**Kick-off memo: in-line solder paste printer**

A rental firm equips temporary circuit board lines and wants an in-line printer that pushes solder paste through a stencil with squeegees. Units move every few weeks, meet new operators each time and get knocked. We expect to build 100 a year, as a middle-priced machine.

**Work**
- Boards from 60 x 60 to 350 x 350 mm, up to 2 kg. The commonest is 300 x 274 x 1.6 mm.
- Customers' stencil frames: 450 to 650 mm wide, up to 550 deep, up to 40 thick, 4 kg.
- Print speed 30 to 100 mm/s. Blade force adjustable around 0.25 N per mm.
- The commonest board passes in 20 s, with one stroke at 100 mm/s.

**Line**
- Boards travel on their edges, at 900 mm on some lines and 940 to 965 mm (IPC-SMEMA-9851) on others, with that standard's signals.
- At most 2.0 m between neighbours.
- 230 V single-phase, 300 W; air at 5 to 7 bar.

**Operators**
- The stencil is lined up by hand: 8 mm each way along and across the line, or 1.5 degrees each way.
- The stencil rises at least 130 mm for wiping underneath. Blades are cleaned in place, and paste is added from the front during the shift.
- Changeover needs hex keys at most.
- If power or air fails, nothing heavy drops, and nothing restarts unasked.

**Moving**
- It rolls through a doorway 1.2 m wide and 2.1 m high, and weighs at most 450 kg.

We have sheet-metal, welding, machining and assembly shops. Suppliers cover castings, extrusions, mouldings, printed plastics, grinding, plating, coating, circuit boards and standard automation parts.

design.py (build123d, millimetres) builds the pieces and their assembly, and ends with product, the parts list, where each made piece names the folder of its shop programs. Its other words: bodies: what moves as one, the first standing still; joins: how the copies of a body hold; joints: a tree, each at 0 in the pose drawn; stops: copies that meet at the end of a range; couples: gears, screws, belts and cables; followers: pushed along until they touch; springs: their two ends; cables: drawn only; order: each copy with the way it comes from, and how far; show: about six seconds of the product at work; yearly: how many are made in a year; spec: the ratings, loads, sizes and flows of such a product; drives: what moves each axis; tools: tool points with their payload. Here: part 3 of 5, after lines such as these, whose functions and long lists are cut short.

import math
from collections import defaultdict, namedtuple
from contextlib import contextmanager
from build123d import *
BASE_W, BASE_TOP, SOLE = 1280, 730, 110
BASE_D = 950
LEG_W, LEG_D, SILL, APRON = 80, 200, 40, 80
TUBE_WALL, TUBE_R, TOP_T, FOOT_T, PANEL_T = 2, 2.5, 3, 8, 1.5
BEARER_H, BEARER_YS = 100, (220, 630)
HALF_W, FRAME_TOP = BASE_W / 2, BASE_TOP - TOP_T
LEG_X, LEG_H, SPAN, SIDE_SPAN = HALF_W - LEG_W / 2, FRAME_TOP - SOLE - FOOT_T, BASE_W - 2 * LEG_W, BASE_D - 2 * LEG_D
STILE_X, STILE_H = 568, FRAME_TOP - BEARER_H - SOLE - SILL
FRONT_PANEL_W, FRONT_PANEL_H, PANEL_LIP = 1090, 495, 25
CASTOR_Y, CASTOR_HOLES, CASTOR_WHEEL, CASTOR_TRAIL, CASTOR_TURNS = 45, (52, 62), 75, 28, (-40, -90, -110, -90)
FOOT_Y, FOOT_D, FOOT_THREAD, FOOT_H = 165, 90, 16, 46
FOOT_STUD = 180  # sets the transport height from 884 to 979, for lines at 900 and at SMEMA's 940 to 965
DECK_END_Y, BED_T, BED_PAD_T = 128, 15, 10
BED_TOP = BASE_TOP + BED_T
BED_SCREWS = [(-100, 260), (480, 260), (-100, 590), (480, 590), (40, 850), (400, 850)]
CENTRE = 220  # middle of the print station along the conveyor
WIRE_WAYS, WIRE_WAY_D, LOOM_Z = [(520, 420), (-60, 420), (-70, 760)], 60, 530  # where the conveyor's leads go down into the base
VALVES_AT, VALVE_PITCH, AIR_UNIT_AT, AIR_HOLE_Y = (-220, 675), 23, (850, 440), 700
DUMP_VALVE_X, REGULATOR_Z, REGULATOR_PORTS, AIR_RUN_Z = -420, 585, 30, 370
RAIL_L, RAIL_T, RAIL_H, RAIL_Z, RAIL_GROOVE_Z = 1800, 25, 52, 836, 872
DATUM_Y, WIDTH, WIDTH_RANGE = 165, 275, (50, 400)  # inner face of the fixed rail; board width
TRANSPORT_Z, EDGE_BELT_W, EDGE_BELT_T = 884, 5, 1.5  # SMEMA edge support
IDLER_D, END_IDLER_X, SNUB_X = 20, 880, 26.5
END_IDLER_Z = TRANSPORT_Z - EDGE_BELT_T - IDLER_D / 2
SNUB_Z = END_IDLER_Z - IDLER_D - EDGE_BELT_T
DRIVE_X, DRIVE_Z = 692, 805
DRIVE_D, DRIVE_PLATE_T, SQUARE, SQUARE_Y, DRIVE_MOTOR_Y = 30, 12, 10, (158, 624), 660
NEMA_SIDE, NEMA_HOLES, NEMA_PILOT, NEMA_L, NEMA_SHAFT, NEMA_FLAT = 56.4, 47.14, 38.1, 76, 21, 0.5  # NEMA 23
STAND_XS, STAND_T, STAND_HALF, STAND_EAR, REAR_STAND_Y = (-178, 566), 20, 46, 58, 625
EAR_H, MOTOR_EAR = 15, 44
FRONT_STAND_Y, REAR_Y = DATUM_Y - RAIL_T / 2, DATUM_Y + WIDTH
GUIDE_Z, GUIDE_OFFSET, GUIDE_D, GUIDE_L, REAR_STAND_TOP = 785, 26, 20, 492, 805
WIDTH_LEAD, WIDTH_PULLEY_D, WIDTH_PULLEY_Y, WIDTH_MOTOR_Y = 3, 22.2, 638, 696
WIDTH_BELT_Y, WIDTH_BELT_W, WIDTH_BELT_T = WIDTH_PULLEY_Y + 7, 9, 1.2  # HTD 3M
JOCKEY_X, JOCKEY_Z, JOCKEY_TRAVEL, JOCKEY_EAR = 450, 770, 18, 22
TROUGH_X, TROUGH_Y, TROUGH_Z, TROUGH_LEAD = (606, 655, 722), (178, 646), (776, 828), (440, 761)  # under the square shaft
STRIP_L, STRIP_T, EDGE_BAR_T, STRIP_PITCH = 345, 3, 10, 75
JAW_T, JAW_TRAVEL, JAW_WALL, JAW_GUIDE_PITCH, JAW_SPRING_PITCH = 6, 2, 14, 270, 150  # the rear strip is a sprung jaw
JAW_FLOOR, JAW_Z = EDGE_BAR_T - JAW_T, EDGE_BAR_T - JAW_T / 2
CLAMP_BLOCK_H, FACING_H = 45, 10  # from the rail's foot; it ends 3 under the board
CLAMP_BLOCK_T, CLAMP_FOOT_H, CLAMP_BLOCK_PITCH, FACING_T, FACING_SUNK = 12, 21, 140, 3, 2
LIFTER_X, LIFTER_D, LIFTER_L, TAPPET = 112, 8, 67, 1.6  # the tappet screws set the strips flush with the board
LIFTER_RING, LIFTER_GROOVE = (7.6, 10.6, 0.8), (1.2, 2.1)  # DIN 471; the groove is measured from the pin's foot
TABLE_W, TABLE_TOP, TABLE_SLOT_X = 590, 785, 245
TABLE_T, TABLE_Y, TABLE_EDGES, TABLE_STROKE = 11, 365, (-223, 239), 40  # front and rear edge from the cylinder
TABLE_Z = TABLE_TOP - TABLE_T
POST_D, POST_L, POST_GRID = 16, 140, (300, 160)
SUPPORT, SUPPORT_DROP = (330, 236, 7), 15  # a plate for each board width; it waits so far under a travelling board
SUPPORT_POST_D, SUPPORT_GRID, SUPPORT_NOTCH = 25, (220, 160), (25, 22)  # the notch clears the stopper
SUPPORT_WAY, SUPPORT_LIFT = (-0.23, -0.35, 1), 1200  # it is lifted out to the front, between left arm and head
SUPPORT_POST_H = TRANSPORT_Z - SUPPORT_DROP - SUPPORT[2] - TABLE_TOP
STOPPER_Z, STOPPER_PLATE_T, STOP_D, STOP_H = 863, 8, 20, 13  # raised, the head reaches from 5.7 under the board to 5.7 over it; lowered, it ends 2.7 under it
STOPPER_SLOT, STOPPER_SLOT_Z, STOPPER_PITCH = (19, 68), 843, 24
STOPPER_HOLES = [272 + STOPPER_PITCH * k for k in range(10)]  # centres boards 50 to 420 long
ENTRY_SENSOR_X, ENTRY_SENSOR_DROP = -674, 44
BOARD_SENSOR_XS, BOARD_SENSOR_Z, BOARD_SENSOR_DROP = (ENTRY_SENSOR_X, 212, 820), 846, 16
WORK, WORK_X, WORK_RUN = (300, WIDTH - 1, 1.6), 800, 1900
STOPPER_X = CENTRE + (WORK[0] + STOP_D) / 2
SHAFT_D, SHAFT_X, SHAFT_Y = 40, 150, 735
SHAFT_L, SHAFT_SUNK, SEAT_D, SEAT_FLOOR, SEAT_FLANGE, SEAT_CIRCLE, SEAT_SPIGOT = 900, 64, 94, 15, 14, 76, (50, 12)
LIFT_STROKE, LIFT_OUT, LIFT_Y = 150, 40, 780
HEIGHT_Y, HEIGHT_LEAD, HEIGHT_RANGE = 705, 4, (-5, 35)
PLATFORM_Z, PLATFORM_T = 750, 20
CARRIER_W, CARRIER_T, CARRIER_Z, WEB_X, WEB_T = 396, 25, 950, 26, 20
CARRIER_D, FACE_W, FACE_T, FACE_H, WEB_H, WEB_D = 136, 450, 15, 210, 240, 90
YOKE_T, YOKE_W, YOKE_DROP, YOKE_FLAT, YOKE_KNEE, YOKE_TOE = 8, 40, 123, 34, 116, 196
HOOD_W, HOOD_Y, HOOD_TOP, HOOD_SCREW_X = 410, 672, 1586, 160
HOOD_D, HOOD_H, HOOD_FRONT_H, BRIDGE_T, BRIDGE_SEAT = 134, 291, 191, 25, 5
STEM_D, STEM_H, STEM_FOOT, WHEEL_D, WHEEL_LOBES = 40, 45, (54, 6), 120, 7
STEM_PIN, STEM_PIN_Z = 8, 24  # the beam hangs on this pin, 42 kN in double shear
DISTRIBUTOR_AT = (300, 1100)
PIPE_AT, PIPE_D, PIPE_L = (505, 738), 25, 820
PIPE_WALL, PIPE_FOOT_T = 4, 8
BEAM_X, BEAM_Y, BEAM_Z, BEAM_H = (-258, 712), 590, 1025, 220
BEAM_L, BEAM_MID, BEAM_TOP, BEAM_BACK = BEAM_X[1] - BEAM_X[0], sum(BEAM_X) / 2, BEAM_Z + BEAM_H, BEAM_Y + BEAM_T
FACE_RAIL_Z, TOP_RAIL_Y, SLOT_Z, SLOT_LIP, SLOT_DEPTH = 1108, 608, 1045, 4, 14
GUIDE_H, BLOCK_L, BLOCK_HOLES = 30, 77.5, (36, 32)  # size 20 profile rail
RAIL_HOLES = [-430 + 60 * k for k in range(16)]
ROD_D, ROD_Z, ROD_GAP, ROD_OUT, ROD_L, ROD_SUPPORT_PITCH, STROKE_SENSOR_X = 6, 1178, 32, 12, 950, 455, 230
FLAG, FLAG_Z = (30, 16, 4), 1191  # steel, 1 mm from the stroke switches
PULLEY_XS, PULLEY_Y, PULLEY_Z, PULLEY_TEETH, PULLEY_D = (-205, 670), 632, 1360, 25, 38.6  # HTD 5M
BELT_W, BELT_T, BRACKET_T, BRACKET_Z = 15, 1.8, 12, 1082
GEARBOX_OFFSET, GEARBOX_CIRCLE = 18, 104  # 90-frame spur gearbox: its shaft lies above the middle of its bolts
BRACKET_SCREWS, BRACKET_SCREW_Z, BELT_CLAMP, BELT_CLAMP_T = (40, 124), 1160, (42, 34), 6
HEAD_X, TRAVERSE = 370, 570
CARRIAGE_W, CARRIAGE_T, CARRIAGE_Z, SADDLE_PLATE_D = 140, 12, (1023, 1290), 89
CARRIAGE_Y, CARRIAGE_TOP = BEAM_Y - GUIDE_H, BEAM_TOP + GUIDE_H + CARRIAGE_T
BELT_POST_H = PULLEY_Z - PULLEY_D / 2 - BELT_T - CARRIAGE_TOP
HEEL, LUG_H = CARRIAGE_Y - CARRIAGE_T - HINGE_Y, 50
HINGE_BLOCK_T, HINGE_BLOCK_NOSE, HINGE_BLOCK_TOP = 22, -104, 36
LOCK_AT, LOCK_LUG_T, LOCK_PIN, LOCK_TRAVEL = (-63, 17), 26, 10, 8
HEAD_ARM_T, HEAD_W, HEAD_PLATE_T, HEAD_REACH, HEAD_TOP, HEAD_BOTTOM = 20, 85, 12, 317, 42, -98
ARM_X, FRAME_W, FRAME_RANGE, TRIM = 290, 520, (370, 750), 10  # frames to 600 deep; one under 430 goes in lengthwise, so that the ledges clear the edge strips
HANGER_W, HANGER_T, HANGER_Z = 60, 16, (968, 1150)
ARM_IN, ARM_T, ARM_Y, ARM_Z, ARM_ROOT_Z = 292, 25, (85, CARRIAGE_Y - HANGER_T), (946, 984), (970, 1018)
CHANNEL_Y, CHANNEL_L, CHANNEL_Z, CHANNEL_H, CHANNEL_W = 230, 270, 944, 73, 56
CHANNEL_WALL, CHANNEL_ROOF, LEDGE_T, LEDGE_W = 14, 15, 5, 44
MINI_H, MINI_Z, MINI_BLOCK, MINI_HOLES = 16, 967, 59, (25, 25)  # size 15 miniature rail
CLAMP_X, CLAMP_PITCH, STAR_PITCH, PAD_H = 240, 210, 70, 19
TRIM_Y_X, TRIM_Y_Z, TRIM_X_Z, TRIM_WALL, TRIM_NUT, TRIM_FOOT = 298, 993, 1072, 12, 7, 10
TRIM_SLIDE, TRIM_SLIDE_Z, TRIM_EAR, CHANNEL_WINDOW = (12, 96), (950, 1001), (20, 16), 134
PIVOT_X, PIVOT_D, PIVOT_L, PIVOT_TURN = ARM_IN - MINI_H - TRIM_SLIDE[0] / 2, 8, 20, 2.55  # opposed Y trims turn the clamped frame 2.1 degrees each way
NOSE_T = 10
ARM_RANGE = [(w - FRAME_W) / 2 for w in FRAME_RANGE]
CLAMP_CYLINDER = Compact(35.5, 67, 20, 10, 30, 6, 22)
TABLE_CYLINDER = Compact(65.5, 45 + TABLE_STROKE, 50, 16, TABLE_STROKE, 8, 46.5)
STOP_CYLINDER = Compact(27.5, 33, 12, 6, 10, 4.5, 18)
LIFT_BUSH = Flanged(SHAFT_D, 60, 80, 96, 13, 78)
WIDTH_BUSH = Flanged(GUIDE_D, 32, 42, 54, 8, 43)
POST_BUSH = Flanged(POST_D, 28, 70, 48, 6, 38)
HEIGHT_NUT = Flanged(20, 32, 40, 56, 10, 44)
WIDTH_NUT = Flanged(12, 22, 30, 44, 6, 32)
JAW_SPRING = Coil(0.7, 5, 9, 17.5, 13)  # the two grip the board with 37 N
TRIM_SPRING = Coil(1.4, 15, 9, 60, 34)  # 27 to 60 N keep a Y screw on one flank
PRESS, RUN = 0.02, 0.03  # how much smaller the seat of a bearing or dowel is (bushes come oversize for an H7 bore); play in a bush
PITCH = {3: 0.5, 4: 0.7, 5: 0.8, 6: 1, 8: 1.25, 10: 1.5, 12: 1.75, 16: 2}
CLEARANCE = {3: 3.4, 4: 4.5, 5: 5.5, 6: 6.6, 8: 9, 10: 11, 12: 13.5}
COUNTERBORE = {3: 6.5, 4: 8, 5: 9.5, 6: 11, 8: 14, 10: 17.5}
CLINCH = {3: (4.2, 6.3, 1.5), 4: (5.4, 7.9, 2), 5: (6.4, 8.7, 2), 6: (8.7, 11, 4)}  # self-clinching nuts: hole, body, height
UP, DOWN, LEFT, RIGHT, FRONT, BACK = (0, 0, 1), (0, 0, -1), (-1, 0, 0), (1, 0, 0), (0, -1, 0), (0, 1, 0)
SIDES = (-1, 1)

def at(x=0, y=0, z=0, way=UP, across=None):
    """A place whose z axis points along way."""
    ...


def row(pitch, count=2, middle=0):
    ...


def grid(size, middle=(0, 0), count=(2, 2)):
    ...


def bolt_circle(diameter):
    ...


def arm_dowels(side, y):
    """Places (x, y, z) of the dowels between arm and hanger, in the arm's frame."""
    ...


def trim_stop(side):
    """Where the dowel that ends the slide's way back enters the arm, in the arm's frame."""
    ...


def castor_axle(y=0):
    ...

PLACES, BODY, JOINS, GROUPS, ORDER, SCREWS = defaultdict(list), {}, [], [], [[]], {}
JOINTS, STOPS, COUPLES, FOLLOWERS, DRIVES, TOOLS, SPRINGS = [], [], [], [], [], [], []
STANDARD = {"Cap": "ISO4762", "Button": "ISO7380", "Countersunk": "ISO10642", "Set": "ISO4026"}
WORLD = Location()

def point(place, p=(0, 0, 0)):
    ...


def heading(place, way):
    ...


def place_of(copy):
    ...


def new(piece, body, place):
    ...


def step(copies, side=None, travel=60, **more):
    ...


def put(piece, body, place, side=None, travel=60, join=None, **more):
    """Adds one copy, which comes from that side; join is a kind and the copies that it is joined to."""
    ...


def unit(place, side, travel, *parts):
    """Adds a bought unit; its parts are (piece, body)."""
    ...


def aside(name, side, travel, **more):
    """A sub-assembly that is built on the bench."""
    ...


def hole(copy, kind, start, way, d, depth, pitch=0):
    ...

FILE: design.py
def screws(kind, d, length, points, way, through, into, sink=0, grip=0, frame=WORLD, then=(), body=None):
    """Screws that enter at the points, pass the copies in through and hold in into. sink: how deep the head lies; grip: where the thread starts; then: their further way out.
    Those on drives and moving links get medium thread locker."""
    piece, way, copies = f"{kind} screw M{d}x{length}", Vector(heading(frame, way)), []
    SCREWS[piece] = {"bought": f"{STANDARD[kind]} M{d}x{length}", "finish": "zinc steel" if kind == "Button" else "blackened steel"}
    for start in (Vector(point(frame, p)) for p in points):
        for copy in through:
            hole(copy, "clearance", start, way, CLEARANCE[d], sink + length)
        if kind == "Countersunk":
            hole(through[0], "countersink", start, way, 2.24 * d, 0.62 * d)
        elif sink and through:
            hole(through[0], "counterbore", start, way, COUNTERBORE[d], sink)
        if into:
            hole(into, "tapped", start + way * grip, way, d, sink + length - grip + 2 * PITCH[d], PITCH[d])
        copies.append(new(piece, body or BODY[into or through[0]], Location(Plane(start + way * sink, z_dir=-way))))
    if then:
        step(copies, path=[tuple(-way * (length + sink + 5)), *then])
    else:
        step(copies, tuple(-way), length + sink + 5)
    return copies


def tube_screws(kind, length, points, way, copy, tube, grip=PANEL_T, frame=WORLD, then=()):
    """M5 screws through the copy into flush rivet nuts, which are set in the tube beforehand."""
    inward, nuts = Vector(heading(frame, way)), []
    for start in (Vector(point(frame, p)) + inward * grip for p in points):
        hole(tube, "clearance", start, inward, 7, 2 * TUBE_WALL)
        hole(tube, "countersink", start, inward, 9.2, 1.1)
        nuts.append(new("Rivet nut", "frame", Location(Plane(start, z_dir=-inward))))
        JOINS.append([nuts[-1], tube, "crimp"])
    ORDER[-1].insert([entry["put"] for entry in ORDER[-1]].index([copy]), {"put": nuts, "from": tuple(-inward), "travel": 20})
    screws(kind, 5, length, points, way, [copy], None, frame=frame, then=then)


def clinch_nuts(d, points, way, sheet, frame=WORLD):
    """Pressed into the sheet's face at the points, on the bench; way leads out of that face."""
    outward, nuts = Vector(heading(frame, way)), []
    for start in (Vector(point(frame, p)) for p in points):
        hole(sheet, "clearance", start, -outward, CLINCH[d][0], TOP_T)
        nuts.append(new(f"Clinch nut M{d}", "frame", Location(Plane(start, z_dir=outward))))
        JOINS.append([nuts[-1], sheet, "press"])
    bench = next(steps for steps in (ORDER[-1], *(group["steps"] for group in GROUPS)) if steps[0]["put"] == [sheet])
    bench.insert(1, {"put": nuts, "from": tuple(outward), "travel": 10})


def sheet_screws(kind, d, length, points, through, sheet, grip, frame, then=()):
    """Screws down the frame's z into clinch nuts behind the sheet, grip below their heads."""
    clinch_nuts(d, [(x, y, z - grip) for x, y, z in points], DOWN, sheet, frame)
    screws(kind, d, length, points, DOWN, through, None, frame=frame, then=then)


def screwed_in(piece, body, place, into, d, pitch, depth, start=0, travel=None):
    """A bought part whose own thread, along its -z, goes into a tapped hole that begins start below its origin."""
    hole(into, "tapped", point(place, (0, 0, -start)), heading(place, DOWN), d, depth, pitch)
    return put(piece, body, place, heading(place, UP), travel or start + depth + 5)


def joint(name, kind, on, where, axis, limits=None, stops=(), **more):
    """The body that a joint moves has the joint's name. stops: the pairs that meet at the two ends of its range."""
    JOINTS.append({"name": name, "type": kind, "on": on, "moves": name, "at": where, "axis": axis, **({"range": limits} if limits else {}), **more})
    STOPS.extend({"joint": name, "at": end, "between": pair} for end, pair in zip(limits or (), stops) if pair)


def couple(follows, drive, between, **how):
    COUPLES.append({"follows": follows, "drive": drive, "between": between, **how})


def spring(piece, size, on, moves, place):
    """A compression spring that pushes the second body along the place's z."""
    copy = new(piece, on, place)
    SPRINGS.append({"copy": copy, "from": [on, point(place)], "to": [moves, point(place, (0, 0, size.fitted_length))]})
    return copy


def drive(name, by, rated, peak, speed, **more):
    DRIVES.append({"joint": name, "by": by, "rated": rated, "peak": peak, "speed": speed, **more})


def air_drive(name, by, piston, speed, **more):
    area = math.pi * piston**2 / 4
    drive(name, by, round(0.5 * area), round(0.7 * area), speed, **more)  # 5 and 7 bar


def air_ports(cylinder, piece, *places, d=5, pitch=0.8, depth=4.5):
    return [screwed_in(piece, BODY[cylinder], place_of(cylinder) * place, cylinder, d, pitch, depth) for place in places]


def side_ports(size, nozzle):
    return [at(size.side / 2, 0, z, RIGHT, nozzle) for z in (-8, 8 - size.length)]


def bearing(number, place, side, housing, body):
    """Pressed into the housing; gives the inner ring."""
    outer, inner = unit(place, side, 20, (f"Bearing {number} outer", BODY[housing]), (f"Bearing {number} inner", body))
    JOINS.append([outer, housing, "press"])
    return inner


def flanged(piece, size, body, place, into, d, length, travel=60):
    copy = put(piece, body, place, heading(place, UP), travel)
    screws("Cap", d, length, [(x, y, size.thick) for x, y in bolt_circle(size.circle)], DOWN, [copy], into, frame=place)
    return copy


def collar(body, place, side, travel):
    copy = put("Set collar", body, place, side, travel)
    screws("Set", 6, 6, [(16, 0, 7)], LEFT, [], copy, frame=place)
    return copy


def lay_base():
    corners = [Pos(side * LEG_X, y) * Rot(Z=turn) for y, turn in ((LEG_D / 2, 0), (BASE_D - LEG_D / 2, 180)) for side in SIDES]
    soles, legs, rails, sills = [], [], [], []
    for side, front, rear in ((-1, corners[0], corners[2]), (1, corners[1], corners[3])):  # MIG welds, ground flush
        middle = Pos(side * LEG_X, BASE_D / 2) * Rot(Z=90 - 90 * side)
        with aside("left side frame" if side < 0 else "right side frame", None if side < 0 else RIGHT, 100):
            rails.append(put("Side rail", "frame", middle * Pos(Z=FRAME_TOP - APRON / 2)))
            for corner, way in ((front, FRONT), (rear, BACK)):
                legs.append(put("Right rear leg" if corner is corners[3] else "Leg", "frame", corner * Pos(Z=FRAME_TOP - LEG_H / 2), way, join=("weld", rails[-1])))
                with aside(f"foot plate {len(legs)}", DOWN, 60):
                    soles.append(put("Foot plate", "frame", corner * Pos(Z=SOLE), join=("weld", legs[-1])))
                    put("Weld nut", "frame", corner * Pos(0, FOOT_Y - LEG_D / 2, SOLE + FOOT_T), UP, 20, ("weld", soles[-1]))
            sills.append(put("Side sill", "frame", middle * Pos(Z=SOLE + SILL / 2), DOWN, join=("weld", *legs[-2:])))
        if side < 0:
            ties = [put(piece, "frame", Pos(0, y, z), RIGHT, join=("weld", other)) for piece, y, z, other in (
                ("Apron", APRON / 2, FRAME_TOP - APRON / 2, legs[0]), ("Rear apron", BASE_D - APRON / 2, FRAME_TOP - APRON / 2, legs[1]),
                ("Front bearer", BEARER_YS[0], FRAME_TOP - BEARER_H / 2, rails[0]), ("Rear bearer", BEARER_YS[1], FRAME_TOP - BEARER_H / 2, rails[0]),
                ("Front sill", LEG_D + SILL / 2, SOLE + SILL / 2, sills[0]), ("Rear sill", BASE_D - SILL / 2, SOLE + SILL / 2, legs[1]))]
    JOINS.extend([tie, other, "weld"] for tie, other in zip(ties, (legs[2], legs[3], rails[1], rails[1], sills[1], legs[3])))
    for side, sill in zip(SIDES, sills):
        put("Stile", "frame", Pos(side * STILE_X, LEG_D + SILL / 2, SOLE + SILL + STILE_H / 2), BACK, join=("weld", sill, "Front bearer-1"))
    with aside("base top", UP, 100):
        top = put("Top sheet", "frame", Pos(Z=FRAME_TOP))
        for x, y in BED_SCREWS:
            put("Bed pad", "frame", Pos(x, y, FRAME_TOP - 10), DOWN, join=("weld", top))
    JOINS.extend([top, other, "weld"] for other in (*rails, *ties[:2]))
    for x, y in WIRE_WAYS:
        put("Base grommet", "frame", Pos(x, y, FRAME_TOP), UP, 15, ("snap", top))
    for n, (sole, turn) in enumerate(zip(soles, CASTOR_TURNS), 1):
        mount, foot = place_of(sole) * Pos(Y=CASTOR_Y - LEG_D / 2), place_of(sole) * Pos(Y=FOOT_Y - LEG_D / 2)
        fork = mount * Rot(Z=turn)
        parts = [new("Castor plate", "frame", mount), new("Castor fork", f"castor {n}", fork), new("Castor wheel", f"wheel {n}", fork * castor_axle())]
        step(parts, DOWN)
        for x, y in grid(CASTOR_HOLES):
            screws("Cap", 6, 12, [(x, y, -3)], UP, parts[:1], sole, frame=mount, then=[heading(mount, (3 * x, 2 * y, 0))])
        joint(f"castor {n}", "hinge", "frame", point(mount), UP)
        joint(f"wheel {n}", "hinge", f"castor {n}", point(fork * castor_axle()), heading(fork, BACK))
        hole(sole, "clearance", point(foot), UP, FOOT_THREAD + 1, FOOT_T)
        with aside(f"foot {n}", DOWN, FOOT_STUD):
            put("Levelling foot", "frame", foot * Pos(Z=-SOLE))
            put("Foot nut", "frame", foot * at(way=DOWN), UP, FOOT_STUD)
    panel = put("Front panel", "frame", Pos(0, LEG_D - PANEL_T, SOLE + SILL), FRONT, 240)
    tube_screws("Button", 12, [(x, LEG_D - PANEL_T, SOLE + SILL + FRONT_PANEL_H - 9) for x in row(480, 3)], BACK, panel, "Front bearer-1")
    tube_screws("Button", 12, [(x, LEG_D + 14, SOLE + SILL + PANEL_T) for x in row(480, 3)], DOWN, panel, "Front sill-1")
    place = Pos(VALVES_AT[0], BEARER_YS[1] + SILL / 2, VALVES_AT[1])
    valves = put("Valve manifold", "frame", place, BACK, 100)
    tube_screws("Cap", 35, [(x, 24, z) for x, z in grid((154, 50))], FRONT, valves, "Rear bearer-1", 24, place)
    place = Pos(HALF_W, *AIR_UNIT_AT)
    tube_screws("Button", 16, [(3, y, 38) for y in row(72)], LEFT, put("Air unit", "frame", place, RIGHT), "Right rear leg-1", 3, place)
    place = Pos(HALF_W, AIR_UNIT_AT[0], REGULATOR_Z)
    tube_screws("Button", 16, [(3, y, 0) for y in row(60)], LEFT, put("Squeegee regulator", "frame", place, RIGHT), "Right rear leg-1", 3, place)
    place = Pos(DUMP_VALVE_X, BEARER_YS[1] + SILL / 2, VALVES_AT[1])
    tube_screws("Button", 16, [(x, 3, 27) for x in row(44)], FRONT, put("Dump valve", "frame", place, BACK, 100), "Rear bearer-1", 3, place, [(0, 100, 0), (0, 0, -200)])


def lay_bed():
    with aside("bed", UP, 150):
        bed = put("Bed", "frame", Pos(Z=BASE_TOP))
        for x in row(2 * SHAFT_X, 2, CENTRE):
            place = Pos(x, SHAFT_Y, BASE_TOP)
            seat = put("Shaft seat", "frame", place, DOWN)
            screws("Cap", 8, 25, [(a, b, -SEAT_FLANGE) for a, b in bolt_circle(SEAT_CIRCLE)], UP, [seat], bed, frame=place)
        place = Pos(CENTRE, TABLE_Y, BASE_TOP)
        ram = unit(place, DOWN, 30, ("Table cylinder", "frame"), ("Table piston", "table"))
        screws("Cap", 8, 30, [(x, y, BED_T) for x, y in grid((TABLE_CYLINDER.holes,) * 2)], DOWN, [bed], ram[0], grip=BED_T, frame=place)
        for piece, port in zip(("Flow control", "Table check valve"), side_ports(TABLE_CYLINDER, BACK)):  # the check valve keeps the table up
            air_ports(ram[0], piece, port, d=9.73, pitch=0.907, depth=7)
    for n, (x, y) in enumerate(BED_SCREWS, 1):
        screws("Cap", 8, 30, [(x, y, BED_TOP)], DOWN, [bed, "Top sheet-1"], f"Bed pad-{n}")
    posts = grid(POST_GRID, (CENTRE, TABLE_Y))
    for x, y in posts:
        flanged("Post bush", POST_BUSH, "frame", Pos(x, y, BED_TOP), bed, 4, 16)
    spacer = put("Table spacer", "table", Pos(CENTRE, TABLE_Y, BASE_TOP + TABLE_CYLINDER.out), UP)
    with aside("table", UP, 140):
        table = put("Table", "table", Pos(CENTRE, TABLE_Y, TABLE_Z))
        for x, y in posts:
            screws("Cap", 6, 16, [(x, y, TABLE_TOP)], DOWN, [table], put("Table post", "table", Pos(x, y, TABLE_Z - POST_L), DOWN), sink=6.5)  # tightened with the post in its bush
    screws("Countersunk", 10, 60, [(CENTRE, TABLE_Y, TABLE_TOP)], DOWN, [table, spacer], ram[1], grip=TABLE_TOP - BASE_TOP - TABLE_CYLINDER.out)
    joint("table", "slide", "frame", (CENTRE, TABLE_Y, BASE_TOP), UP, (0, TABLE_STROKE), (ram, ram))
    air_drive("table", ram, TABLE_CYLINDER.bore, 50)

def lay_support():
    """Stands on magnets, and is changed with the board."""
    place = Pos(CENTRE, DATUM_Y + WORK[1] / 2, TABLE_TOP)
    with aside("support", UP, 130):
        plate = put("Support plate", "support", place * Pos(Z=SUPPORT_POST_H))
        for x, y in grid(SUPPORT_GRID):
            post = put("Support post", "support", place * Pos(x, y), DOWN, 20)
            screws("Countersunk", 6, 20, [(x, y, SUPPORT[2])], DOWN, [plate], post, frame=place_of(plate))
            put("Post magnet", "support", place * Pos(x, y, 0.2), DOWN, 10, ("glue", post))
    joint("support", "slide", "table", point(place), SUPPORT_WAY, (0, SUPPORT_LIFT), loose=True)


def lay_width_units():
    low, high = (w - WIDTH for w in WIDTH_RANGE)
    back, start = REAR_Y + RAIL_T, FRONT_STAND_Y + STAND_T / 2
    for x, body in zip(STAND_XS, ("left width screw", "right width screw")):
        guide, lead = Pos(x + GUIDE_OFFSET, 0, GUIDE_Z), Pos(x - GUIDE_OFFSET, 0, GUIDE_Z)
        with aside(body + " unit", UP, 150):
            front = put("Front stand", "frame", Pos(x, FRONT_STAND_Y, BED_TOP))
            ring = bearing(608, lead * at(y=start, way=FRONT), BACK, front, body)
            screw = put("Width screw", body, lead * at(y=start, way=BACK), BACK, 20, ("press", ring))
            put("Width shaft", "frame", guide * at(y=start - STAND_T, way=BACK), BACK, 30)
            collar("frame", guide * at(y=back + WIDTH_BUSH.thick - WIDTH_BUSH.length + low, way=FRONT, across=UP), BACK, GUIDE_L)
            with aside(body + " saddle", BACK, 260):
                saddle = put("Saddle", "width", Pos(x, REAR_Y, GUIDE_Z))
                flanged("Width bush", WIDTH_BUSH, "width", guide * at(y=back, way=BACK), saddle, 5, 20)
                flanged("Width nut", WIDTH_NUT, "width", lead * at(y=back, way=BACK), saddle, 4, 16)
            collar("frame", guide * at(y=back + WIDTH_BUSH.thick + high, way=BACK), BACK, 90)
            with aside(body + " rear stand", BACK, 70):
                rear = put("Rear stand", "frame", Pos(x, REAR_STAND_Y, BED_TOP))
                JOINS.append([bearing(608, lead * at(y=REAR_STAND_Y - STAND_T / 2, way=BACK), FRONT, rear, body), screw, "press"])
            for plate in (front, rear):
                screws("Set", 6, 10, [(STAND_HALF, 0, GUIDE_Z - BED_TOP)], LEFT, [], plate, frame=place_of(plate))
            pulley = put("Width pulley", body, lead * at(y=WIDTH_PULLEY_Y, way=BACK, across=UP), BACK)
            screws("Set", 4, 5, [(WIDTH_PULLEY_D / 2 - 2, 0, 18)], LEFT, [], pulley, sink=0.1, frame=place_of(pulley))
        for plate in (front, rear):
            screws("Cap", 6, 25, [(ear, 0, EAR_H) for ear in row(2 * STAND_EAR)], DOWN, [plate], "Bed-1", frame=place_of(plate))
    lead = Pos(STAND_XS[0] - GUIDE_OFFSET, 0, GUIDE_Z)
    roller = lay_jockey()
    belt = endless_belt("Width belt", "frame", lead * Pos(Y=WIDTH_BELT_Y))
    motor = stepper_drive("left width screw", "Width motor plate", Pos(STAND_XS[0] - GUIDE_OFFSET, WIDTH_MOTOR_Y, BED_TOP), GUIDE_Z, row(2 * MOTOR_EAR))
    top = REAR_STAND_TOP + PANEL_T
    guard = put("Width guard", "frame", Pos(Z=top), UP)
    for n, x in enumerate(STAND_XS, 1):
        screws("Button", 5, 10, [(x - 10, REAR_STAND_Y, top)], DOWN, [guard], f"Rear stand-{n}")
    proximity_switch("frame", Pos(STAND_XS[0] + GUIDE_OFFSET, back + WIDTH_BUSH.thick + high + 21.5, top), "Rear stand-1", guard)  # sees the bush's flange 2 mm before the stop
    joint("width", "slide", "frame", (STAND_XS[0] + GUIDE_OFFSET, REAR_Y, GUIDE_Z), BACK, (low, high), (["Width bush-1", "Set collar-1"], ["Width bush-1", "Set collar-2"]),
          after={"board.slide": WORK_RUN, "support": SUPPORT_LIFT})
    for x, body in zip(STAND_XS, ("left width screw", "right width screw")):
        joint(body, "hinge", "frame", (x - GUIDE_OFFSET, REAR_STAND_Y, GUIDE_Z), BACK)
    for n, body in enumerate(("left width screw", "right width screw"), 1):
        couple(body, "width", [f"Width screw-{n}", f"Width nut-{n}"], ratio=-360 / WIDTH_LEAD, unit=True)
    couple("right width screw", "left width screw", ["Width pulley-2", "Width pulley-1"], belt=belt)
    couple("jockey", "left width screw", [roller, "Width pulley-1"], belt=belt, crossed=True)
    drive("width", motor, 500, 690, 15)  # 0.95 N m on Tr12 x 3 at 35% gives 690 N


def endless_belt(piece, body, place):
    return put(piece, body, place, in_place="wound")  # slipped over its pulleys as a ready-made loop


def lay_jockey():
    axle = at(JOCKEY_X, WIDTH_BELT_Y - 5.5, JOCKEY_Z, BACK)
    with aside("jockey", UP, 80):
        plate = put("Jockey stand", "frame", Pos(*point(axle)[:2], BED_TOP))
        put("Jockey spacer", "frame", axle, BACK, 10)
        roller = unit(axle * Pos(Z=2), BACK, 20, ("Bearing 608 outer", "jockey"), ("Bearing 608 inner", "frame"))[0]
        put("Jockey spacer", "frame", axle * Pos(Z=9), BACK, 10)
        screws("Cap", 8, 35, [(0, 0, 11)], DOWN, [], None, frame=axle, body="frame")
        put("Washer", "frame", axle * at(z=-DRIVE_PLATE_T, way=DOWN), FRONT, 20)
        put("Jockey nut", "frame", axle * at(z=-DRIVE_PLATE_T - 1.6, way=DOWN), FRONT, 20)
    screws("Cap", 5, 25, [(ear, -DRIVE_PLATE_T / 2, EAR_H) for ear in row(2 * JOCKEY_EAR)], DOWN, [plate], "Bed-1", frame=place_of(plate))
    joint("jockey", "hinge", "frame", point(axle), BACK)
    return roller


def stepper_drive(body, piece, place, z, ears):
    """A motor behind its plate on the bed, coupled to the body's shaft."""
    x, y, _ = point(place)
    sleeve, flange = put("Coupling", body, at(x, y - 35, z, BACK, UP), BACK, 30), at(x, y, z, FRONT)
    with aside(body + " motor", BACK, 60):
        plate = put(piece, "frame", place)
        motor = [new("Stepper", "frame", flange * Rot(Z=180 * (x > CENTRE))), new("Stepper rotor", body, flange * Rot(Z=90))]
        step(motor, BACK, 40)
        screws("Cap", 4, 16, [(a, b, -5) for a, b in grid((NEMA_HOLES,) * 2)], UP, motor[:1], plate, frame=flange)
    screws("Cap", 5, 25, [(x + ear, y - DRIVE_PLATE_T / 2, BED_TOP + EAR_H) for ear in ears], DOWN, [plate], "Bed-1")
    for along, flat in ((5, 0), (20, NEMA_FLAT)):
        screws("Set", 4, 6, [(10, 0, along)], LEFT, [], sleeve, sink=flat, frame=place_of(sleeve))
    return motor


def proximity_switch(body, place, into, *between):
    screws("Cap", 3, 12, [(0, 0, 6)], DOWN, [put("Proximity switch", body, place, heading(place, UP), 20), *between], into, frame=place)


def rail_screws(rail, x, y, into, pitch=26):
    screws("Cap", 5, 55, [(a, y, RAIL_Z + RAIL_H) for a in row(pitch, 2, x)], DOWN, [rail], into, sink=6)


def lay_conveyor():
    joint("conveyor", "hinge", "frame", (DRIVE_X, DATUM_Y, DRIVE_Z), BACK)
    for name, body, face, inward in (("front", "frame", DATUM_Y, 1), ("rear", "width", REAR_Y, -1)):
        way, middle, top = (0, inward, 0), face - inward * RAIL_T / 2, RAIL_Z + RAIL_H
        with aside(name + " rail", UP, 200):
            rail = put(name.capitalize() + " rail", body, Pos(0, face, RAIL_Z))
            with aside(name + " drive", DOWN, 60):
                plate = put("Pulley plate", body, Pos(DRIVE_X, face, DRIVE_Z) * Rot(Z=90 + 90 * inward))
                ring = bearing(6804, at(DRIVE_X, face, DRIVE_Z, (0, -inward, 0)), way, plate, name + " pulley")
                pulley = put("Drive pulley", BODY[ring], at(DRIVE_X, face, DRIVE_Z, way), way, 20, ("press", ring))
            joint(BODY[pulley], "hinge", body, (DRIVE_X, face, DRIVE_Z), BACK)
            couple(BODY[pulley], "conveyor", [pulley, "Square shaft-1"], ratio=1)
            rail_screws(rail, DRIVE_X, face - inward * DRIVE_PLATE_T / 2, plate)
            idlers = []
            for n, (x, z) in enumerate([(x, END_IDLER_Z) for x in row(2 * END_IDLER_X)] + [(x, SNUB_Z) for x in row(2 * SNUB_X, 2, DRIVE_X)], 1):
                place, wheel = at(x, face, z, way), f"{name} idler {n}"
                put("Idler shim", body, place, way, 10)
                with aside(wheel, way, 20):
                    idlers.append(put("Belt idler", wheel, place * Pos(Z=1)))
                    bearing(625, place * Pos(Z=1), heading(place, DOWN), idlers[-1], body)
                screws("Cap", 5, 16, [(0, 0, 6)], DOWN, [], rail, frame=place)
                joint(wheel, "hinge", body, point(place), BACK)
            belt = endless_belt("Edge belt", body, Pos(0, face + inward * (1 + EDGE_BELT_W / 2), DRIVE_Z))  # stretched 5%; it slips before it can pinch
            for n, idler in enumerate(idlers):
                couple(BODY[idler], BODY[pulley], [idler, pulley], belt=belt, crossed=n > 1)
            strip, pins = name + " strip", row(2 * LIFTER_X, 2, CENTRE)
            for x in pins:
                put("Lifter bush", body, at(x, middle, top, DOWN), UP, 30, ("press", rail))
            bushes = [put("Lifter bush", body, at(x, middle, RAIL_Z), DOWN, 30, ("press", rail)) for x in pins]
            bar = put("Edge bar", strip, Pos(CENTRE, middle, top), UP, 20) if inward > 0 else put("Jaw carrier", strip, Pos(CENTRE, face, top), UP, 20)
            for n, x in enumerate(pins[::-1], 1):
                foot = at(x, middle, top - LIFTER_L, DOWN)
                with aside(f"{name} lifter {n}", DOWN, 85):
                    lifter = put("Lifter pin", strip, Pos(x, middle, top - LIFTER_L))
                    clip = put("Lifter ring", strip, place_of(lifter) * Pos(Z=LIFTER_GROOVE[0]), DOWN, 10, ("snap", lifter))
                    tappet = screwed_in("Tappet screw", strip, foot * Pos(Z=TAPPET), lifter, 4, PITCH[4], 13, start=TAPPET)
                if inward > 0:
                    screws("Cap", 4, 12, [(x, middle, top + EDGE_BAR_T)], DOWN, [bar], lifter, sink=4.5)
                else:
                    screws("Countersunk", 4, 10, [(x, middle, top + JAW_FLOOR)], DOWN, [bar], lifter)
            seat = bar if inward > 0 else lay_jaw(bar)
            cap = put("Edge strip", BODY[seat], Pos(CENTRE, middle, top + EDGE_BAR_T), UP, 20)
            screws("Countersunk", 3, 8, [(x, 0, STRIP_T) for x in row(STRIP_PITCH, 5)], DOWN, [cap], seat, frame=place_of(cap))
            joint(strip, "slide", body, (pins[0], middle, top), UP, (0, LIFTER_L - RAIL_H - LIFTER_GROOVE[0] - LIFTER_RING[2]), ([bar, rail], [clip, bushes[0]]))
            FOLLOWERS.append({"joint": strip, "between": [tappet, "Table-1"], "toward": -1})
            for x in BOARD_SENSOR_XS if inward > 0 else ():
                sensor = put("Entry sensor" if x == ENTRY_SENSOR_X else "Board sensor", body, Pos(x, face, BOARD_SENSOR_Z), way, 30)
                screws("Cap", 3, 25, [(a, 18, 0) for a in row(25)], FRONT, [sensor], rail, frame=place_of(sensor))
            if inward > 0:
                lay_stopper(rail)
            else:
                lay_clamp_block(rail)
        for n, x in enumerate(STAND_XS, 1):
            rail_screws(rail, x, middle, f"Front stand-{n}" if inward > 0 else f"Saddle-{n}", 2 * GUIDE_OFFSET)
    put("Square shaft", "conveyor", at(DRIVE_X, SQUARE_Y[0], DRIVE_Z, BACK), BACK, 320)
    motor = stepper_drive("conveyor", "Shaft bracket", Pos(DRIVE_X, DRIVE_MOTOR_Y, DRIVE_Z), DRIVE_Z, (-118, -93))
    drive("conveyor", motor, 0.95, 1.2, 1100)  # half the holding torque
    with aside("shaft guard", None, 0, path=[(0, 0, 1), (150, 0, 0)]):
        guard = put("Shaft guard", "frame", Pos(Z=BED_TOP))
        put("Grommet", "frame", at(TROUGH_X[1], *TROUGH_LEAD, LEFT), LEFT, 15, ("snap", guard))
    screws("Button", 5, 10, [(TROUGH_X[0] + 11, y, BED_TOP + PANEL_T) for y in row(160, 3, 390)], DOWN, [guard], "Bed-1")


def lay_jaw(carrier):
    """The rear rail closes 2 on the lifted board: 1 pushes it against the front strip, and 1 goes into the springs."""
    frame, length = place_of(carrier), JAW_TRAVEL + JAW_WALL
    step([spring("Jaw spring", JAW_SPRING, BODY[carrier], "jaw", frame * at(x, RAIL_T + JAW_SPRING.fitted_length, JAW_Z, FRONT)) for x in row(JAW_SPRING_PITCH)], FRONT, 50)
    jaw = put("Jaw", "jaw", frame * Pos(0, RAIL_T / 2, JAW_FLOOR), FRONT, 40)
    for x in row(JAW_GUIDE_PITCH):
        guide = screwed_in("Jaw guide", "jaw", frame * at(x, RAIL_T + length, JAW_Z, BACK), jaw, 3, PITCH[3], 7, start=length)
    joint("jaw", "slide", BODY[carrier], point(place_of(guide)), BACK, (0, JAW_TRAVEL), ([guide, carrier], [jaw, carrier]))
    return jaw


def lay_clamp_block(rail):
    body, place = BODY[rail], Pos(CENTRE, REAR_Y, RAIL_Z)
    with aside("clamp block", FRONT, 30):
        clamp = put("Clamp block", body, place)
        put("Clamp facing", body, place * Pos(0, FACING_SUNK - CLAMP_BLOCK_T, CLAMP_BLOCK_H), FRONT, 10, ("glue", clamp))
    screws("Cap", 4, 16, [(x, -CLAMP_BLOCK_T, CLAMP_FOOT_H / 2) for x in row(CLAMP_BLOCK_PITCH, 3)], BACK, [clamp], rail, sink=4.5, frame=place)


def lay_stopper(rail):
    seat, place = Pos(STOPPER_X, DATUM_Y, STOPPER_SLOT_Z), Pos(STOPPER_X, DATUM_Y + STOPPER_PLATE_T + STOP_CYLINDER.side / 2, STOPPER_Z)
    with aside("stopper", BACK, 70):
        plate = put("Stopper plate", "frame", seat)
        ram = unit(place, BACK, 20, ("Stop cylinder", "frame"), ("Stop piston", "stopper"))
        screws("Cap", 4, 12, [(x, 0, -1.5) for x in row(STOP_CYLINDER.holes)], BACK, [plate], ram[0], sink=4.5, grip=STOPPER_PLATE_T, frame=seat)
        air_ports(ram[0], "Air stud", *side_ports(STOP_CYLINDER, BACK))
        put("Stop washer", "stopper", place * Pos(Z=STOP_CYLINDER.out), UP, 20)
        stop = put("Board stop", "stopper", place * Pos(Z=STOP_CYLINDER.out + 0.8), UP, 20)
        screws("Cap", 3, 12, [(0, 0, STOP_H)], DOWN, [stop], ram[1], sink=6, grip=STOP_H + 0.8, frame=place_of(stop))
    for x in STOPPER_HOLES:
        hole(rail, "tapped", (x, DATUM_Y, STOPPER_SLOT_Z), FRONT, 4, 10, PITCH[4])
    in_slot = [x for x in STOPPER_HOLES if STOPPER_SLOT[0] <= x - STOPPER_X <= STOPPER_SLOT[1]]
    screws("Cap", 4, 16, [(x, DATUM_Y + STOPPER_PLATE_T, STOPPER_SLOT_Z) for x in in_slot], FRONT, [], None, body="frame")
    joint("stopper", "slide", "frame", point(place), UP, (0, STOP_CYLINDER.stroke), (ram, ram))
    air_drive("stopper", ram, STOP_CYLINDER.bore, 100)


def lay_column():
    column, shafts = Pos(CENTRE, SHAFT_Y), []
    lift, lead = Pos(CENTRE, LIFT_Y, PLATFORM_Z), Pos(CENTRE, HEIGHT_Y)
    for n, x in enumerate(row(2 * SHAFT_X), 1):
        shafts.append(put("Lift shaft", "frame", column * Pos(x, 0, BASE_TOP - SHAFT_SUNK), UP, 100))
        screws("Cap", 12, 35, [(x, 0, BASE_TOP - SHAFT_SUNK - SEAT_FLOOR)], UP, [f"Shaft seat-{n}"], shafts[-1], frame=column)
    with aside("platform", UP, 1150):
        platform = put("Platform", "height", column * Pos(Z=PLATFORM_Z))
        for x in row(2 * SHAFT_X):
            put("Platform bush", "height", column * Pos(x, 0, PLATFORM_Z), UP, 30, ("press", platform))
        nut = flanged("Height nut", HEIGHT_NUT, "height", lead * at(z=PLATFORM_Z, way=DOWN), platform, 5, 20)
        ram = [new("Lift cylinder", "height", lift), new("Lift piston", "lift", Pos(CENTRE, LIFT_Y, CARRIER_Z - YOKE_DROP))]
        step(ram, DOWN, 130)
        screws("Cap", 8, 35, [(x, y, PLATFORM_T) for x, y in grid((56.5, 56.5))], DOWN, [platform], ram[0], grip=PLATFORM_T, frame=lift)
        air_ports(ram[0], "Check valve", *[at(0, 37.5, z, BACK, DOWN) for z in (-20, -101 - LIFT_STROKE)], d=16.66, pitch=1.337, depth=9)
    for x in row(2 * SHAFT_X):
        stop = put("Shaft collar", "frame", column * at(x, 0, PLATFORM_Z + 40 + HEIGHT_RANGE[1], across=BACK), UP, SHAFT_L)
        screws("Set", 8, 12, [(32, 0, 9)], LEFT, [], stop, frame=place_of(stop))
    upper_z, front = CARRIER_Z + CARRIER_T + WEB_H, BEAM_BACK - SHAFT_Y
    with aside("carrier", UP, 800):
        face = put("Carrier face", "lift", column * Pos(0, front, upper_z + CARRIER_T))
        webs = [put("Carrier web", "lift", column * Pos(x, front + FACE_T, CARRIER_Z + CARRIER_T), BACK) for x in row(2 * WEB_X)]
        for web in webs:
            screws("Cap", 8, 25, [(0, -FACE_T, z) for z in row(60, 3, 140)], BACK, [face], web, sink=8.5, frame=place_of(web))
        place = Pos(DISTRIBUTOR_AT[0], BEAM_BACK + FACE_T, DISTRIBUTOR_AT[1])
        screws("Cap", 4, 30, [(x, 24, 0) for x in row(64)], FRONT, [put("Air distributor", "lift", place, BACK)], face, frame=place)
        for piece, z, side in (("Lower carrier plate", CARRIER_Z, -1), ("Upper carrier plate", upper_z, 1)):
            plate = put(piece, "lift", column * Pos(Z=z), (0, 0, side))
            for web in webs:
                screws("Cap", 8, 35, [(0, y, WEB_H / 2 + side * (WEB_H / 2 + CARRIER_T)) for y in row(60, 2, WEB_D / 2)], (0, 0, -side), [plate], web, sink=8.5, frame=place_of(web))
            for x in row(2 * SHAFT_X):
                place = column * at(x, 0, z + CARRIER_T + LIFT_BUSH.thick, DOWN)
                screws("Cap", 8, 20, [(a, b, 0) for a, b in bolt_circle(LIFT_BUSH.circle)], UP, [put("Lift bush", "lift", place, UP, 30)], plate, sink=8, frame=place)
        screws("Cap", 8, 25, [(x, front, upper_z + CARRIER_T / 2) for x in (-180, -90, 90, 180)], BACK, [face], plate, sink=8.5, frame=column)
        yoke = put("Yoke", "lift", Pos(CENTRE, LIFT_Y, CARRIER_Z), DOWN)
        screws("Cap", 8, 25, [(side * x, 5, -YOKE_T) for side in SIDES for x in (YOKE_TOE - 50, YOKE_TOE - 14)], UP, [yoke], "Lower carrier plate-1", frame=place_of(yoke))
    for z in (0, 8):  # the second locks the first
        put("Rod nut", "lift", place_of(yoke) * Pos(Z=YOKE_T - YOKE_DROP + z), UP, 35)
    bridge_z = HOOD_TOP - BRIDGE_T
    wheel = lead * Pos(Z=HOOD_TOP + 1 + STEM_H)
    screw = put("Height screw", "handwheel", wheel, UP, 600)
    collar("handwheel", lead * at(z=bridge_z - 0.2, way=DOWN, across=BACK), UP, 160)
    with aside("bridge", UP, 140):
        bridge = put("Bridge", "frame", column * Pos(Z=bridge_z))
        put("Bridge bush", "frame", lead * Pos(Z=bridge_z), DOWN, 25, ("press", bridge))
    for x, shaft in zip(row(2 * SHAFT_X), shafts):
        screws("Cap", 10, 30, [(x, 0, HOOD_TOP)], DOWN, [bridge], shaft, sink=10.5, frame=column)
    races = [new("Thrust race", "frame", lead * Pos(Z=HOOD_TOP - 9)), new("Thrust washer", "handwheel", lead * Pos(Z=HOOD_TOP - 2))]
    step(races, UP, 125)
    stem = put("Wheel stem", "handwheel", lead * Pos(Z=HOOD_TOP + 1), UP, 110)
    put("Stem pin", "handwheel", place_of(stem) * at(-STEM_D / 2, 0, STEM_PIN_Z, RIGHT), LEFT, 50, ("press", stem, screw))
    put("Handwheel", "handwheel", wheel, UP, 70)
    put("Dome nut", "handwheel", wheel * Pos(Z=43), UP, 25)
    hood = Pos(CENTRE, HOOD_Y, HOOD_TOP)
    screws("Button", 5, 10, [(x, HOOD_D, -10) for x in row(2 * HOOD_SCREW_X)], FRONT, [put("Hood", "frame", hood, BACK, 150)], bridge, frame=hood)
    for side in SIDES:
        screws("Button", 5, 10, [(side * HOOD_W / 2, 40, -10)], (-side, 0, 0), ["Hood-1"], bridge, frame=hood)
    screws("Button", 5, 10, [(x, 0, -10) for x in row(2 * HOOD_SCREW_X)], BACK, [put("Hood front", "frame", hood, FRONT)], bridge, frame=hood)
    with aside("hose pipe", UP, 60):
        foot = put("Pipe foot", "frame", Pos(*PIPE_AT, BED_TOP))
        pipe = put("Hose pipe", "frame", Pos(*PIPE_AT, BED_TOP + PIPE_FOOT_T), UP, join=("weld", foot))  # TIG
        put("Pipe bush", "frame", Pos(*PIPE_AT, BED_TOP), DOWN, 20, ("press", foot))
        put("Pipe bush", "frame", place_of(pipe) * at(z=PIPE_L, way=DOWN), UP, 20, ("press", pipe))
    screws("Cap", 6, 20, [(x, y, BED_TOP + PIPE_FOOT_T) for x, y in grid((50, 50), PIPE_AT)], DOWN, [foot], "Bed-1")
    joint("height", "slide", "frame", point(column, (SHAFT_X, 0, PLATFORM_Z)), UP, HEIGHT_RANGE, ([platform, "Bed-1"], ["Platform bush-1", "Shaft collar-1"]), holds_by=[nut, screw])
    joint("handwheel", "hinge", "frame", point(wheel), UP)
    couple("handwheel", "height", [screw, nut], ratio=-360 / HEIGHT_LEAD, unit=True)
    joint("lift", "slide", "height", point(lift), UP, (-LIFT_OUT, LIFT_STROKE - LIFT_OUT), (ram, ram))
    air_drive("lift", ram, 63, 100)


def lay_beam():
    beam = put("Beam", "lift", Pos(BEAM_MID, BEAM_Y, BEAM_Z), FRONT, 100)
    screws("Cap", 8, 25, [(CENTRE + x, BEAM_BACK + FACE_T, BEAM_Z + z) for x in (-212, -75, 75, 212) for z in (25, 175)], FRONT, ["Carrier face-1"], beam)
    face, top = at(0, BEAM_Y, FACE_RAIL_Z, FRONT), at(0, TOP_RAIL_Y, BEAM_TOP)
    runners = {}
    for name, seat, blocks in (("face", face, [(CENTRE - ARM_X, "left arm"), *[(x, "traverse") for x in row(BLOCK_L, 2, HEAD_X)], (CENTRE + ARM_X, "trim X")]),
                               ("top", top, [(x, "traverse") for x in row(BLOCK_L, 2, HEAD_X)])):
        rail = new("Beam rail", "lift", seat * Pos(BEAM_MID))
        runners[name] = [new("Beam block", body, seat * Pos(x)) for x, body in blocks]
        step([rail], heading(seat, UP), 40)
        screws("Cap", 5, 20, [(x, 0, 17.5) for x in RAIL_HOLES], DOWN, [rail], beam, sink=8.5, frame=place_of(rail))
        for runner in runners[name]:
            step([runner], RIGHT, BEAM_L)
    with aside("sensor rods", FRONT, 50):
        rods = [new("Sensor rod", "lift", at(BEAM_MID - ROD_L / 2, BEAM_Y - ROD_OUT, z, RIGHT)) for z in row(ROD_GAP, 2, ROD_Z)]
        supports, slides = row(ROD_SUPPORT_PITCH, 3, BEAM_MID), dict(zip(row(2 * STROKE_SENSOR_X, 2, CENTRE), ("left sensor", "right sensor")))
        for n, x in enumerate(sorted([*supports, *slides])):
            place = Pos(x, BEAM_Y - ROD_OUT, ROD_Z)
            holder = put("Sensor slide" if x in slides else "Rod support", slides.get(x, "lift"), place, RIGHT if n else None, ROD_L)
            if not n:
                step(rods, RIGHT, 50)
            for side in (1,) if x in slides else SIDES:
                grub = screws("Set", 4, 8, [(0, 0, side * (ROD_GAP / 2 + 11))], (0, 0, -side), [], holder, frame=place)
            if x in slides:  # set with the arms, to stop the carriage 14 short of their blocks
                proximity_switch(slides[x], place * at(0, -7, -4, FRONT, LEFT), holder)
                joint(slides[x], "slide", "lift", point(place), RIGHT, (supports[n // 2] + 16 - x, supports[n // 2 + 1] - 16 - x),
                      [[holder, f"Rod support-{n // 2 + k}"] for k in (1, 2)], holds_by=[*grub, rods[1]])
    for n, x in enumerate(supports, 1):
        screws("Cap", 5, 25, [(x, BEAM_Y - ROD_OUT - 8, BEAM_Z + 155)], BACK, [f"Rod support-{n}"], beam, sink=5.5)
    mounts = [Pos(x, BEAM_BACK, PULLEY_Z) for x in PULLEY_XS]
    wheels = [at(x, PULLEY_Y - 10, PULLEY_Z, BACK) for x in PULLEY_XS]
    bolts = [(x, BRACKET_T, z) for x, z in grid(BRACKET_SCREWS, (0, BRACKET_SCREW_Z - PULLEY_Z))]
    with aside("traverse drive", UP, 200):
        bracket = put("Motor bracket", "lift", mounts[0])
        flange = mounts[0] * at(y=BRACKET_T, way=FRONT)
        motor = [new("Gearmotor", "lift", flange * Pos(Y=-GEARBOX_OFFSET)), new("Gearmotor shaft", "traverse pulley", flange)]
        step(motor, BACK)
        screws("Cap", 6, 25, [(x, 0, z - GEARBOX_OFFSET) for x, z in bolt_circle(GEARBOX_CIRCLE)], BACK, [bracket], motor[0], grip=BRACKET_T, frame=mounts[0])
        pulley = put("Traverse pulley", "traverse pulley", wheels[0], FRONT, 35)
        screws("Set", 5, 6, [(PULLEY_D / 2, 0, 10)], LEFT, [], pulley, sink=PULLEY_D / 2 - 15.5, frame=wheels[0])
    screws("Cap", 8, 25, bolts, FRONT, [bracket], beam, frame=mounts[0])
    with aside("traverse idler", UP, 200):
        bracket = put("Idler bracket", "lift", mounts[1])
        idler = unit(wheels[1], FRONT, 30, ("Idler sleeve", "lift"), ("Traverse idler", "traverse idler"))[1]
        screws("Cap", 10, 40, [(0, 0, -1)], UP, [], bracket, frame=wheels[1])
    step([new("Washer", "lift", mounts[1] * at(*bolt, BACK)) for bolt in bolts], BACK, 10)
    screws("Cap", 8, 25, bolts, FRONT, [], beam, frame=mounts[1] * Pos(Y=1.6))
    roof = put("Carriage top", "traverse", Pos(HEAD_X, CARRIAGE_Y, CARRIAGE_TOP), FRONT, 120)
    for runner in runners["top"]:
        block_screws(runner, roof, CARRIAGE_T)
    post = put("Belt post", "traverse", Pos(HEAD_X, PULLEY_Y, CARRIAGE_TOP), UP)
    screws("Cap", 5, 55, [(0, y, BELT_POST_H) for y in row(18)], DOWN, [post], roof, sink=6, frame=place_of(post))
    with aside("carriage plate", FRONT, 60):
        plate = put("Carriage plate", "traverse", Pos(HEAD_X, CARRIAGE_Y, CARRIAGE_Z[0]))
        for side, piece, thickness in zip(SIDES, ("Hinge block", "Lock lug"), (HINGE_BLOCK_T, LOCK_LUG_T)):
            place = at(HEAD_X + side * (CARRIAGE_W - FLAG[0]) / 2, CARRIAGE_Y, FLAG_Z, BACK)
            screws("Countersunk", 4, 10, [(x, 0, FLAG[2]) for x in row(14)], DOWN, [put("Sensor flag", "traverse", place, BACK, 20)], plate, frame=place)
            place = HINGE * Pos(side * ((HEAD_ARM_T + thickness) / 2 + 1))
            screws("Cap", 6, 16, [(0, HEEL + CARRIAGE_T, z) for z in row(32)], FRONT, [plate], put(piece, "traverse", place, FRONT), sink=6.5, frame=place)
    for runner in runners["face"][1:3]:
        block_screws(runner, plate, CARRIAGE_T)
    screws("Cap", 5, 16, [(x, CARRIAGE_Y - CARRIAGE_T, CARRIAGE_TOP - CARRIAGE_T / 2) for x in row(52, 3, HEAD_X)], BACK, [plate], roof, sink=5.5)
    belt = endless_belt("Traverse belt", "lift", Pos(PULLEY_XS[0], PULLEY_Y, PULLEY_Z))
    clamp = put("Belt clamp", "traverse", Pos(HEAD_X, PULLEY_Y, PULLEY_Z - PULLEY_D / 2), FRONT, 50)
    screws("Cap", 4, 16, [(x, y, BELT_CLAMP_T) for x, y in grid((32, 25))], DOWN, [clamp], post, frame=place_of(clamp))
    joint("traverse", "slide", "lift", (HEAD_X, BEAM_Y, FACE_RAIL_Z), RIGHT, row(TRAVERSE, 2, CENTRE - HEAD_X), ([plate, "Buffer-1"], [plate, "Buffer-2"]),
          after=dict.fromkeys(("left arm", "right arm"), ARM_RANGE[1]))  # the arms share its rail, and carry its buffers
    for name, place in zip(("traverse pulley", "traverse idler"), wheels):
        joint(name, "hinge", "lift", point(place), FRONT)
    couple("traverse pulley", "traverse", [pulley, clamp], belt=belt, ratio=360 / (5 * PULLEY_TEETH))
    couple("traverse idler", "traverse pulley", [idler, pulley], belt=belt)
    drive("traverse", motor, 385, 500, 120)  # 0.42 N m x 25 x 73% on a pitch radius of 19.9


def block_screws(runner, plate, thickness):
    screws("Cap", 5, thickness, [(x, y, GUIDE_H + thickness) for x, y in grid(BLOCK_HOLES)], DOWN, [plate], runner, sink=5.5, grip=thickness, frame=place_of(runner))


def lay_trim(side, slide, arm):
    """The Y slide of one arm."""
    body, inward, turned_over = BODY[arm], (-side, 0, 0), Rot(Y=90 - 90 * side)
    seat = at(CENTRE + side * ARM_IN, CHANNEL_Y, MINI_Z, inward)
    rail = put("Arm rail", body, seat, inward, 30)
    screws("Cap", 3, 12, [(a, 0, 10) for a in row(40, 7)], DOWN, [rail], arm, sink=4.5, frame=seat)
    blocks = [put("Arm block", slide, seat * Pos(a), FRONT, CHANNEL_L + 40) for a in row(MINI_BLOCK)[::-1]]
    saddle = put("Trim slide", slide, Pos(CENTRE + side * PIVOT_X, CHANNEL_Y, TRIM_SLIDE_Z[1]) * Rot(Z=90 - 90 * side), inward)
    for copy in blocks:
        screws("Cap", 3, 12, [(a, b, MINI_H + TRIM_SLIDE[0]) for a, b in grid(MINI_HOLES)], DOWN, [saddle], copy, sink=4, grip=TRIM_SLIDE[0], frame=place_of(copy))
    nose = put("Arm nose", body, place_of(arm) * Pos(Z=sum(ARM_Z) / 2 - MINI_Z) * turned_over, FRONT, 20)
    screws("Cap", 5, 16, [(ARM_T / 2, -NOSE_T, z) for z in row(18)], BACK, [nose], arm, sink=5.5, frame=place_of(nose))
    stop = put("Arm dowel", body, place_of(arm) * trim_stop(side) * Pos(Z=-8), UP, 20, ("press", arm))
    wall = CHANNEL_Y - TRIM_EAR[0] / 2 - TRIM_SPRING.fitted_length
    trim = put("Trim block", body, Pos(CENTRE + side * ARM_IN, wall, TRIM_Y_Z) * turned_over, UP)
    screws("Cap", 4, 30, [(CENTRE + side * (ARM_IN + ARM_T - TRIM_FOOT / 2), wall + y, 2 * TRIM_Y_Z - ARM_Z[1]) for y in (-6, 18)], DOWN, [trim], arm)
    place = at(CENTRE + side * TRIM_Y_X, wall - TRIM_WALL, TRIM_Y_Z, FRONT)
    coil = spring("Trim spring", TRIM_SPRING, body, slide, place * at(z=-TRIM_WALL, way=DOWN))
    thumb_screw("Long thumb screw", slide, place, trim, saddle, TRIM_SPRING.fitted_length, ([saddle, stop], [saddle, trim]), UP, coil)
    return rail, saddle


def lay_arm(side, name, body, runner):
    x, inward, outward, word = CENTRE + side * ARM_X, (-side, 0, 0), (side, 0, 0), name.capitalize()
    swivel, root = f"trim angle {name}", Pos(CENTRE + side * ARM_IN, ARM_Y[0], MINI_Z)
    with aside(name + " arm", FRONT, 60):
        arm = put(word + " arm", body, root)
        for spot in arm_dowels(side, 8):
            put("Arm dowel", body, root * at(*spot, FRONT), BACK, 20, ("press", arm))
        plate = put(word + " hanger", body, Pos(x, CARRIAGE_Y, HANGER_Z[0]), BACK)
        screws("Cap", 8, 25, [(side * ARM_T / 2, CARRIAGE_Y - ARM_Y[0], z - MINI_Z) for z in row(26, 2, sum(ARM_ROOT_Z) / 2)], FRONT, [plate], arm, sink=8.5, frame=root)
        screwed_in("Buffer", body, at(x - side * HANGER_W / 2, CARRIAGE_Y - HANGER_T / 2, FACE_RAIL_Z, inward), plate, 5, PITCH[5], 12)
        rail, saddle = lay_trim(side, f"trim Y {name}", arm)
        holder = put(word + " channel", swivel, Pos(CENTRE + side * (ARM_IN - MINI_H), CHANNEL_Y, CHANNEL_Z), inward)
        pivot = Pos(CENTRE + side * PIVOT_X, CHANNEL_Y, CHANNEL_Z + CHANNEL_H)
        put("Pivot springs", BODY[saddle], pivot, UP, 20)  # hold the channel down on its slide
        screwed_in("Pivot screw", BODY[saddle], place_of(saddle) * Pos(Z=PIVOT_L), saddle, 6, PITCH[6], 13, start=PIVOT_L)
        joint(swivel, "hinge", BODY[saddle], point(pivot), UP, row(2 * PIVOT_TURN), ([holder, rail],) * 2)
        roof = Pos(CENTRE + side * CLAMP_X, CHANNEL_Y, CHANNEL_Z + CHANNEL_H)
        for end, label in zip(SIDES, ("front", "rear")):
            clamp, star = f"{name} {label} clamp", f"{name} {label} star screw"
            place = roof * at(y=end * CLAMP_PITCH / 2, way=DOWN, across=outward)
            ram = unit(place, UP, 20, ("Clamp cylinder", swivel), ("Clamp piston", clamp))
            screws("Cap", 4, 70, [(a, b, -CLAMP_CYLINDER.length) for a, b in grid((CLAMP_CYLINDER.holes,) * 2)], UP, ram[:1], holder, sink=4.5, frame=place)
            air_ports(ram[0], "Air elbow" if end < 0 else "Air tee", *side_ports(CLAMP_CYLINDER, (0, -side, 0)))
            hole(ram[1], "tapped", point(place, (0, 0, CLAMP_CYLINDER.out)), UP, 6, 12, PITCH[6])
            put("Clamp pad", clamp, place * at(z=CLAMP_CYLINDER.out + PAD_H, way=DOWN), path=[(0, 0, -25), (-side * 50, 0, 0)])
            joint(clamp, "slide", swivel, point(place), DOWN, (0, CLAMP_CYLINDER.stroke), (ram, ram))
            air_drive(clamp, ram, CLAMP_CYLINDER.bore, 100)
            knob = screwed_in("Star screw", star, roof * Pos(0, end * STAR_PITCH / 2, 30), holder, 8, PITCH[8], CHANNEL_ROOF + 1, start=30, travel=30)
            joint(star, "screw", swivel, point(place_of(knob)), DOWN, [360 * travel / PITCH[8] for travel in (-22.5, 30)], (None, [knob, holder]), pitch=PITCH[8], comes_out=True)
        if side < 0:
            spacer = put("Lock block", body, Pos(x, CARRIAGE_Y, SLOT_Z), BACK)
            screws("Cap", 4, 20, [(a, -HANGER_T, 0) for a in row(36)], BACK, [plate], spacer, sink=4.5, frame=place_of(spacer))
        else:
            put("Trim pin", body, at(x, CARRIAGE_Y - HANGER_T + 2, SLOT_Z, BACK), BACK, 30, ("press", plate))
    block_screws(runner, plate, HANGER_T)


def thumb_screw(piece, slide, place, wall, into, gap, stops, nut_side, *coil):
    """A captive screw that draws the slide along its own +z."""
    on, body, axis = BODY[wall], slide + " screw", heading(place, UP)
    hole(wall, "clearance", point(place), heading(place, DOWN), 6.2, TRIM_WALL + 1)
    step([new("Trim nut", body, place * at(z=-TRIM_WALL - RUN, way=DOWN)), *coil], nut_side, 40)
    screw = screwed_in(piece, body, place, into, 6, PITCH[6], 2 * TRIM + 12, start=TRIM_WALL + gap, travel=gap + 40)
    joint(slide, "slide", on, point(place), axis, (-TRIM, TRIM), stops)
    joint(body, "hinge", on, point(place), axis, row(720 * TRIM / PITCH[6]))
    couple(slide, body, [into, screw], ratio=-PITCH[6] / 360)
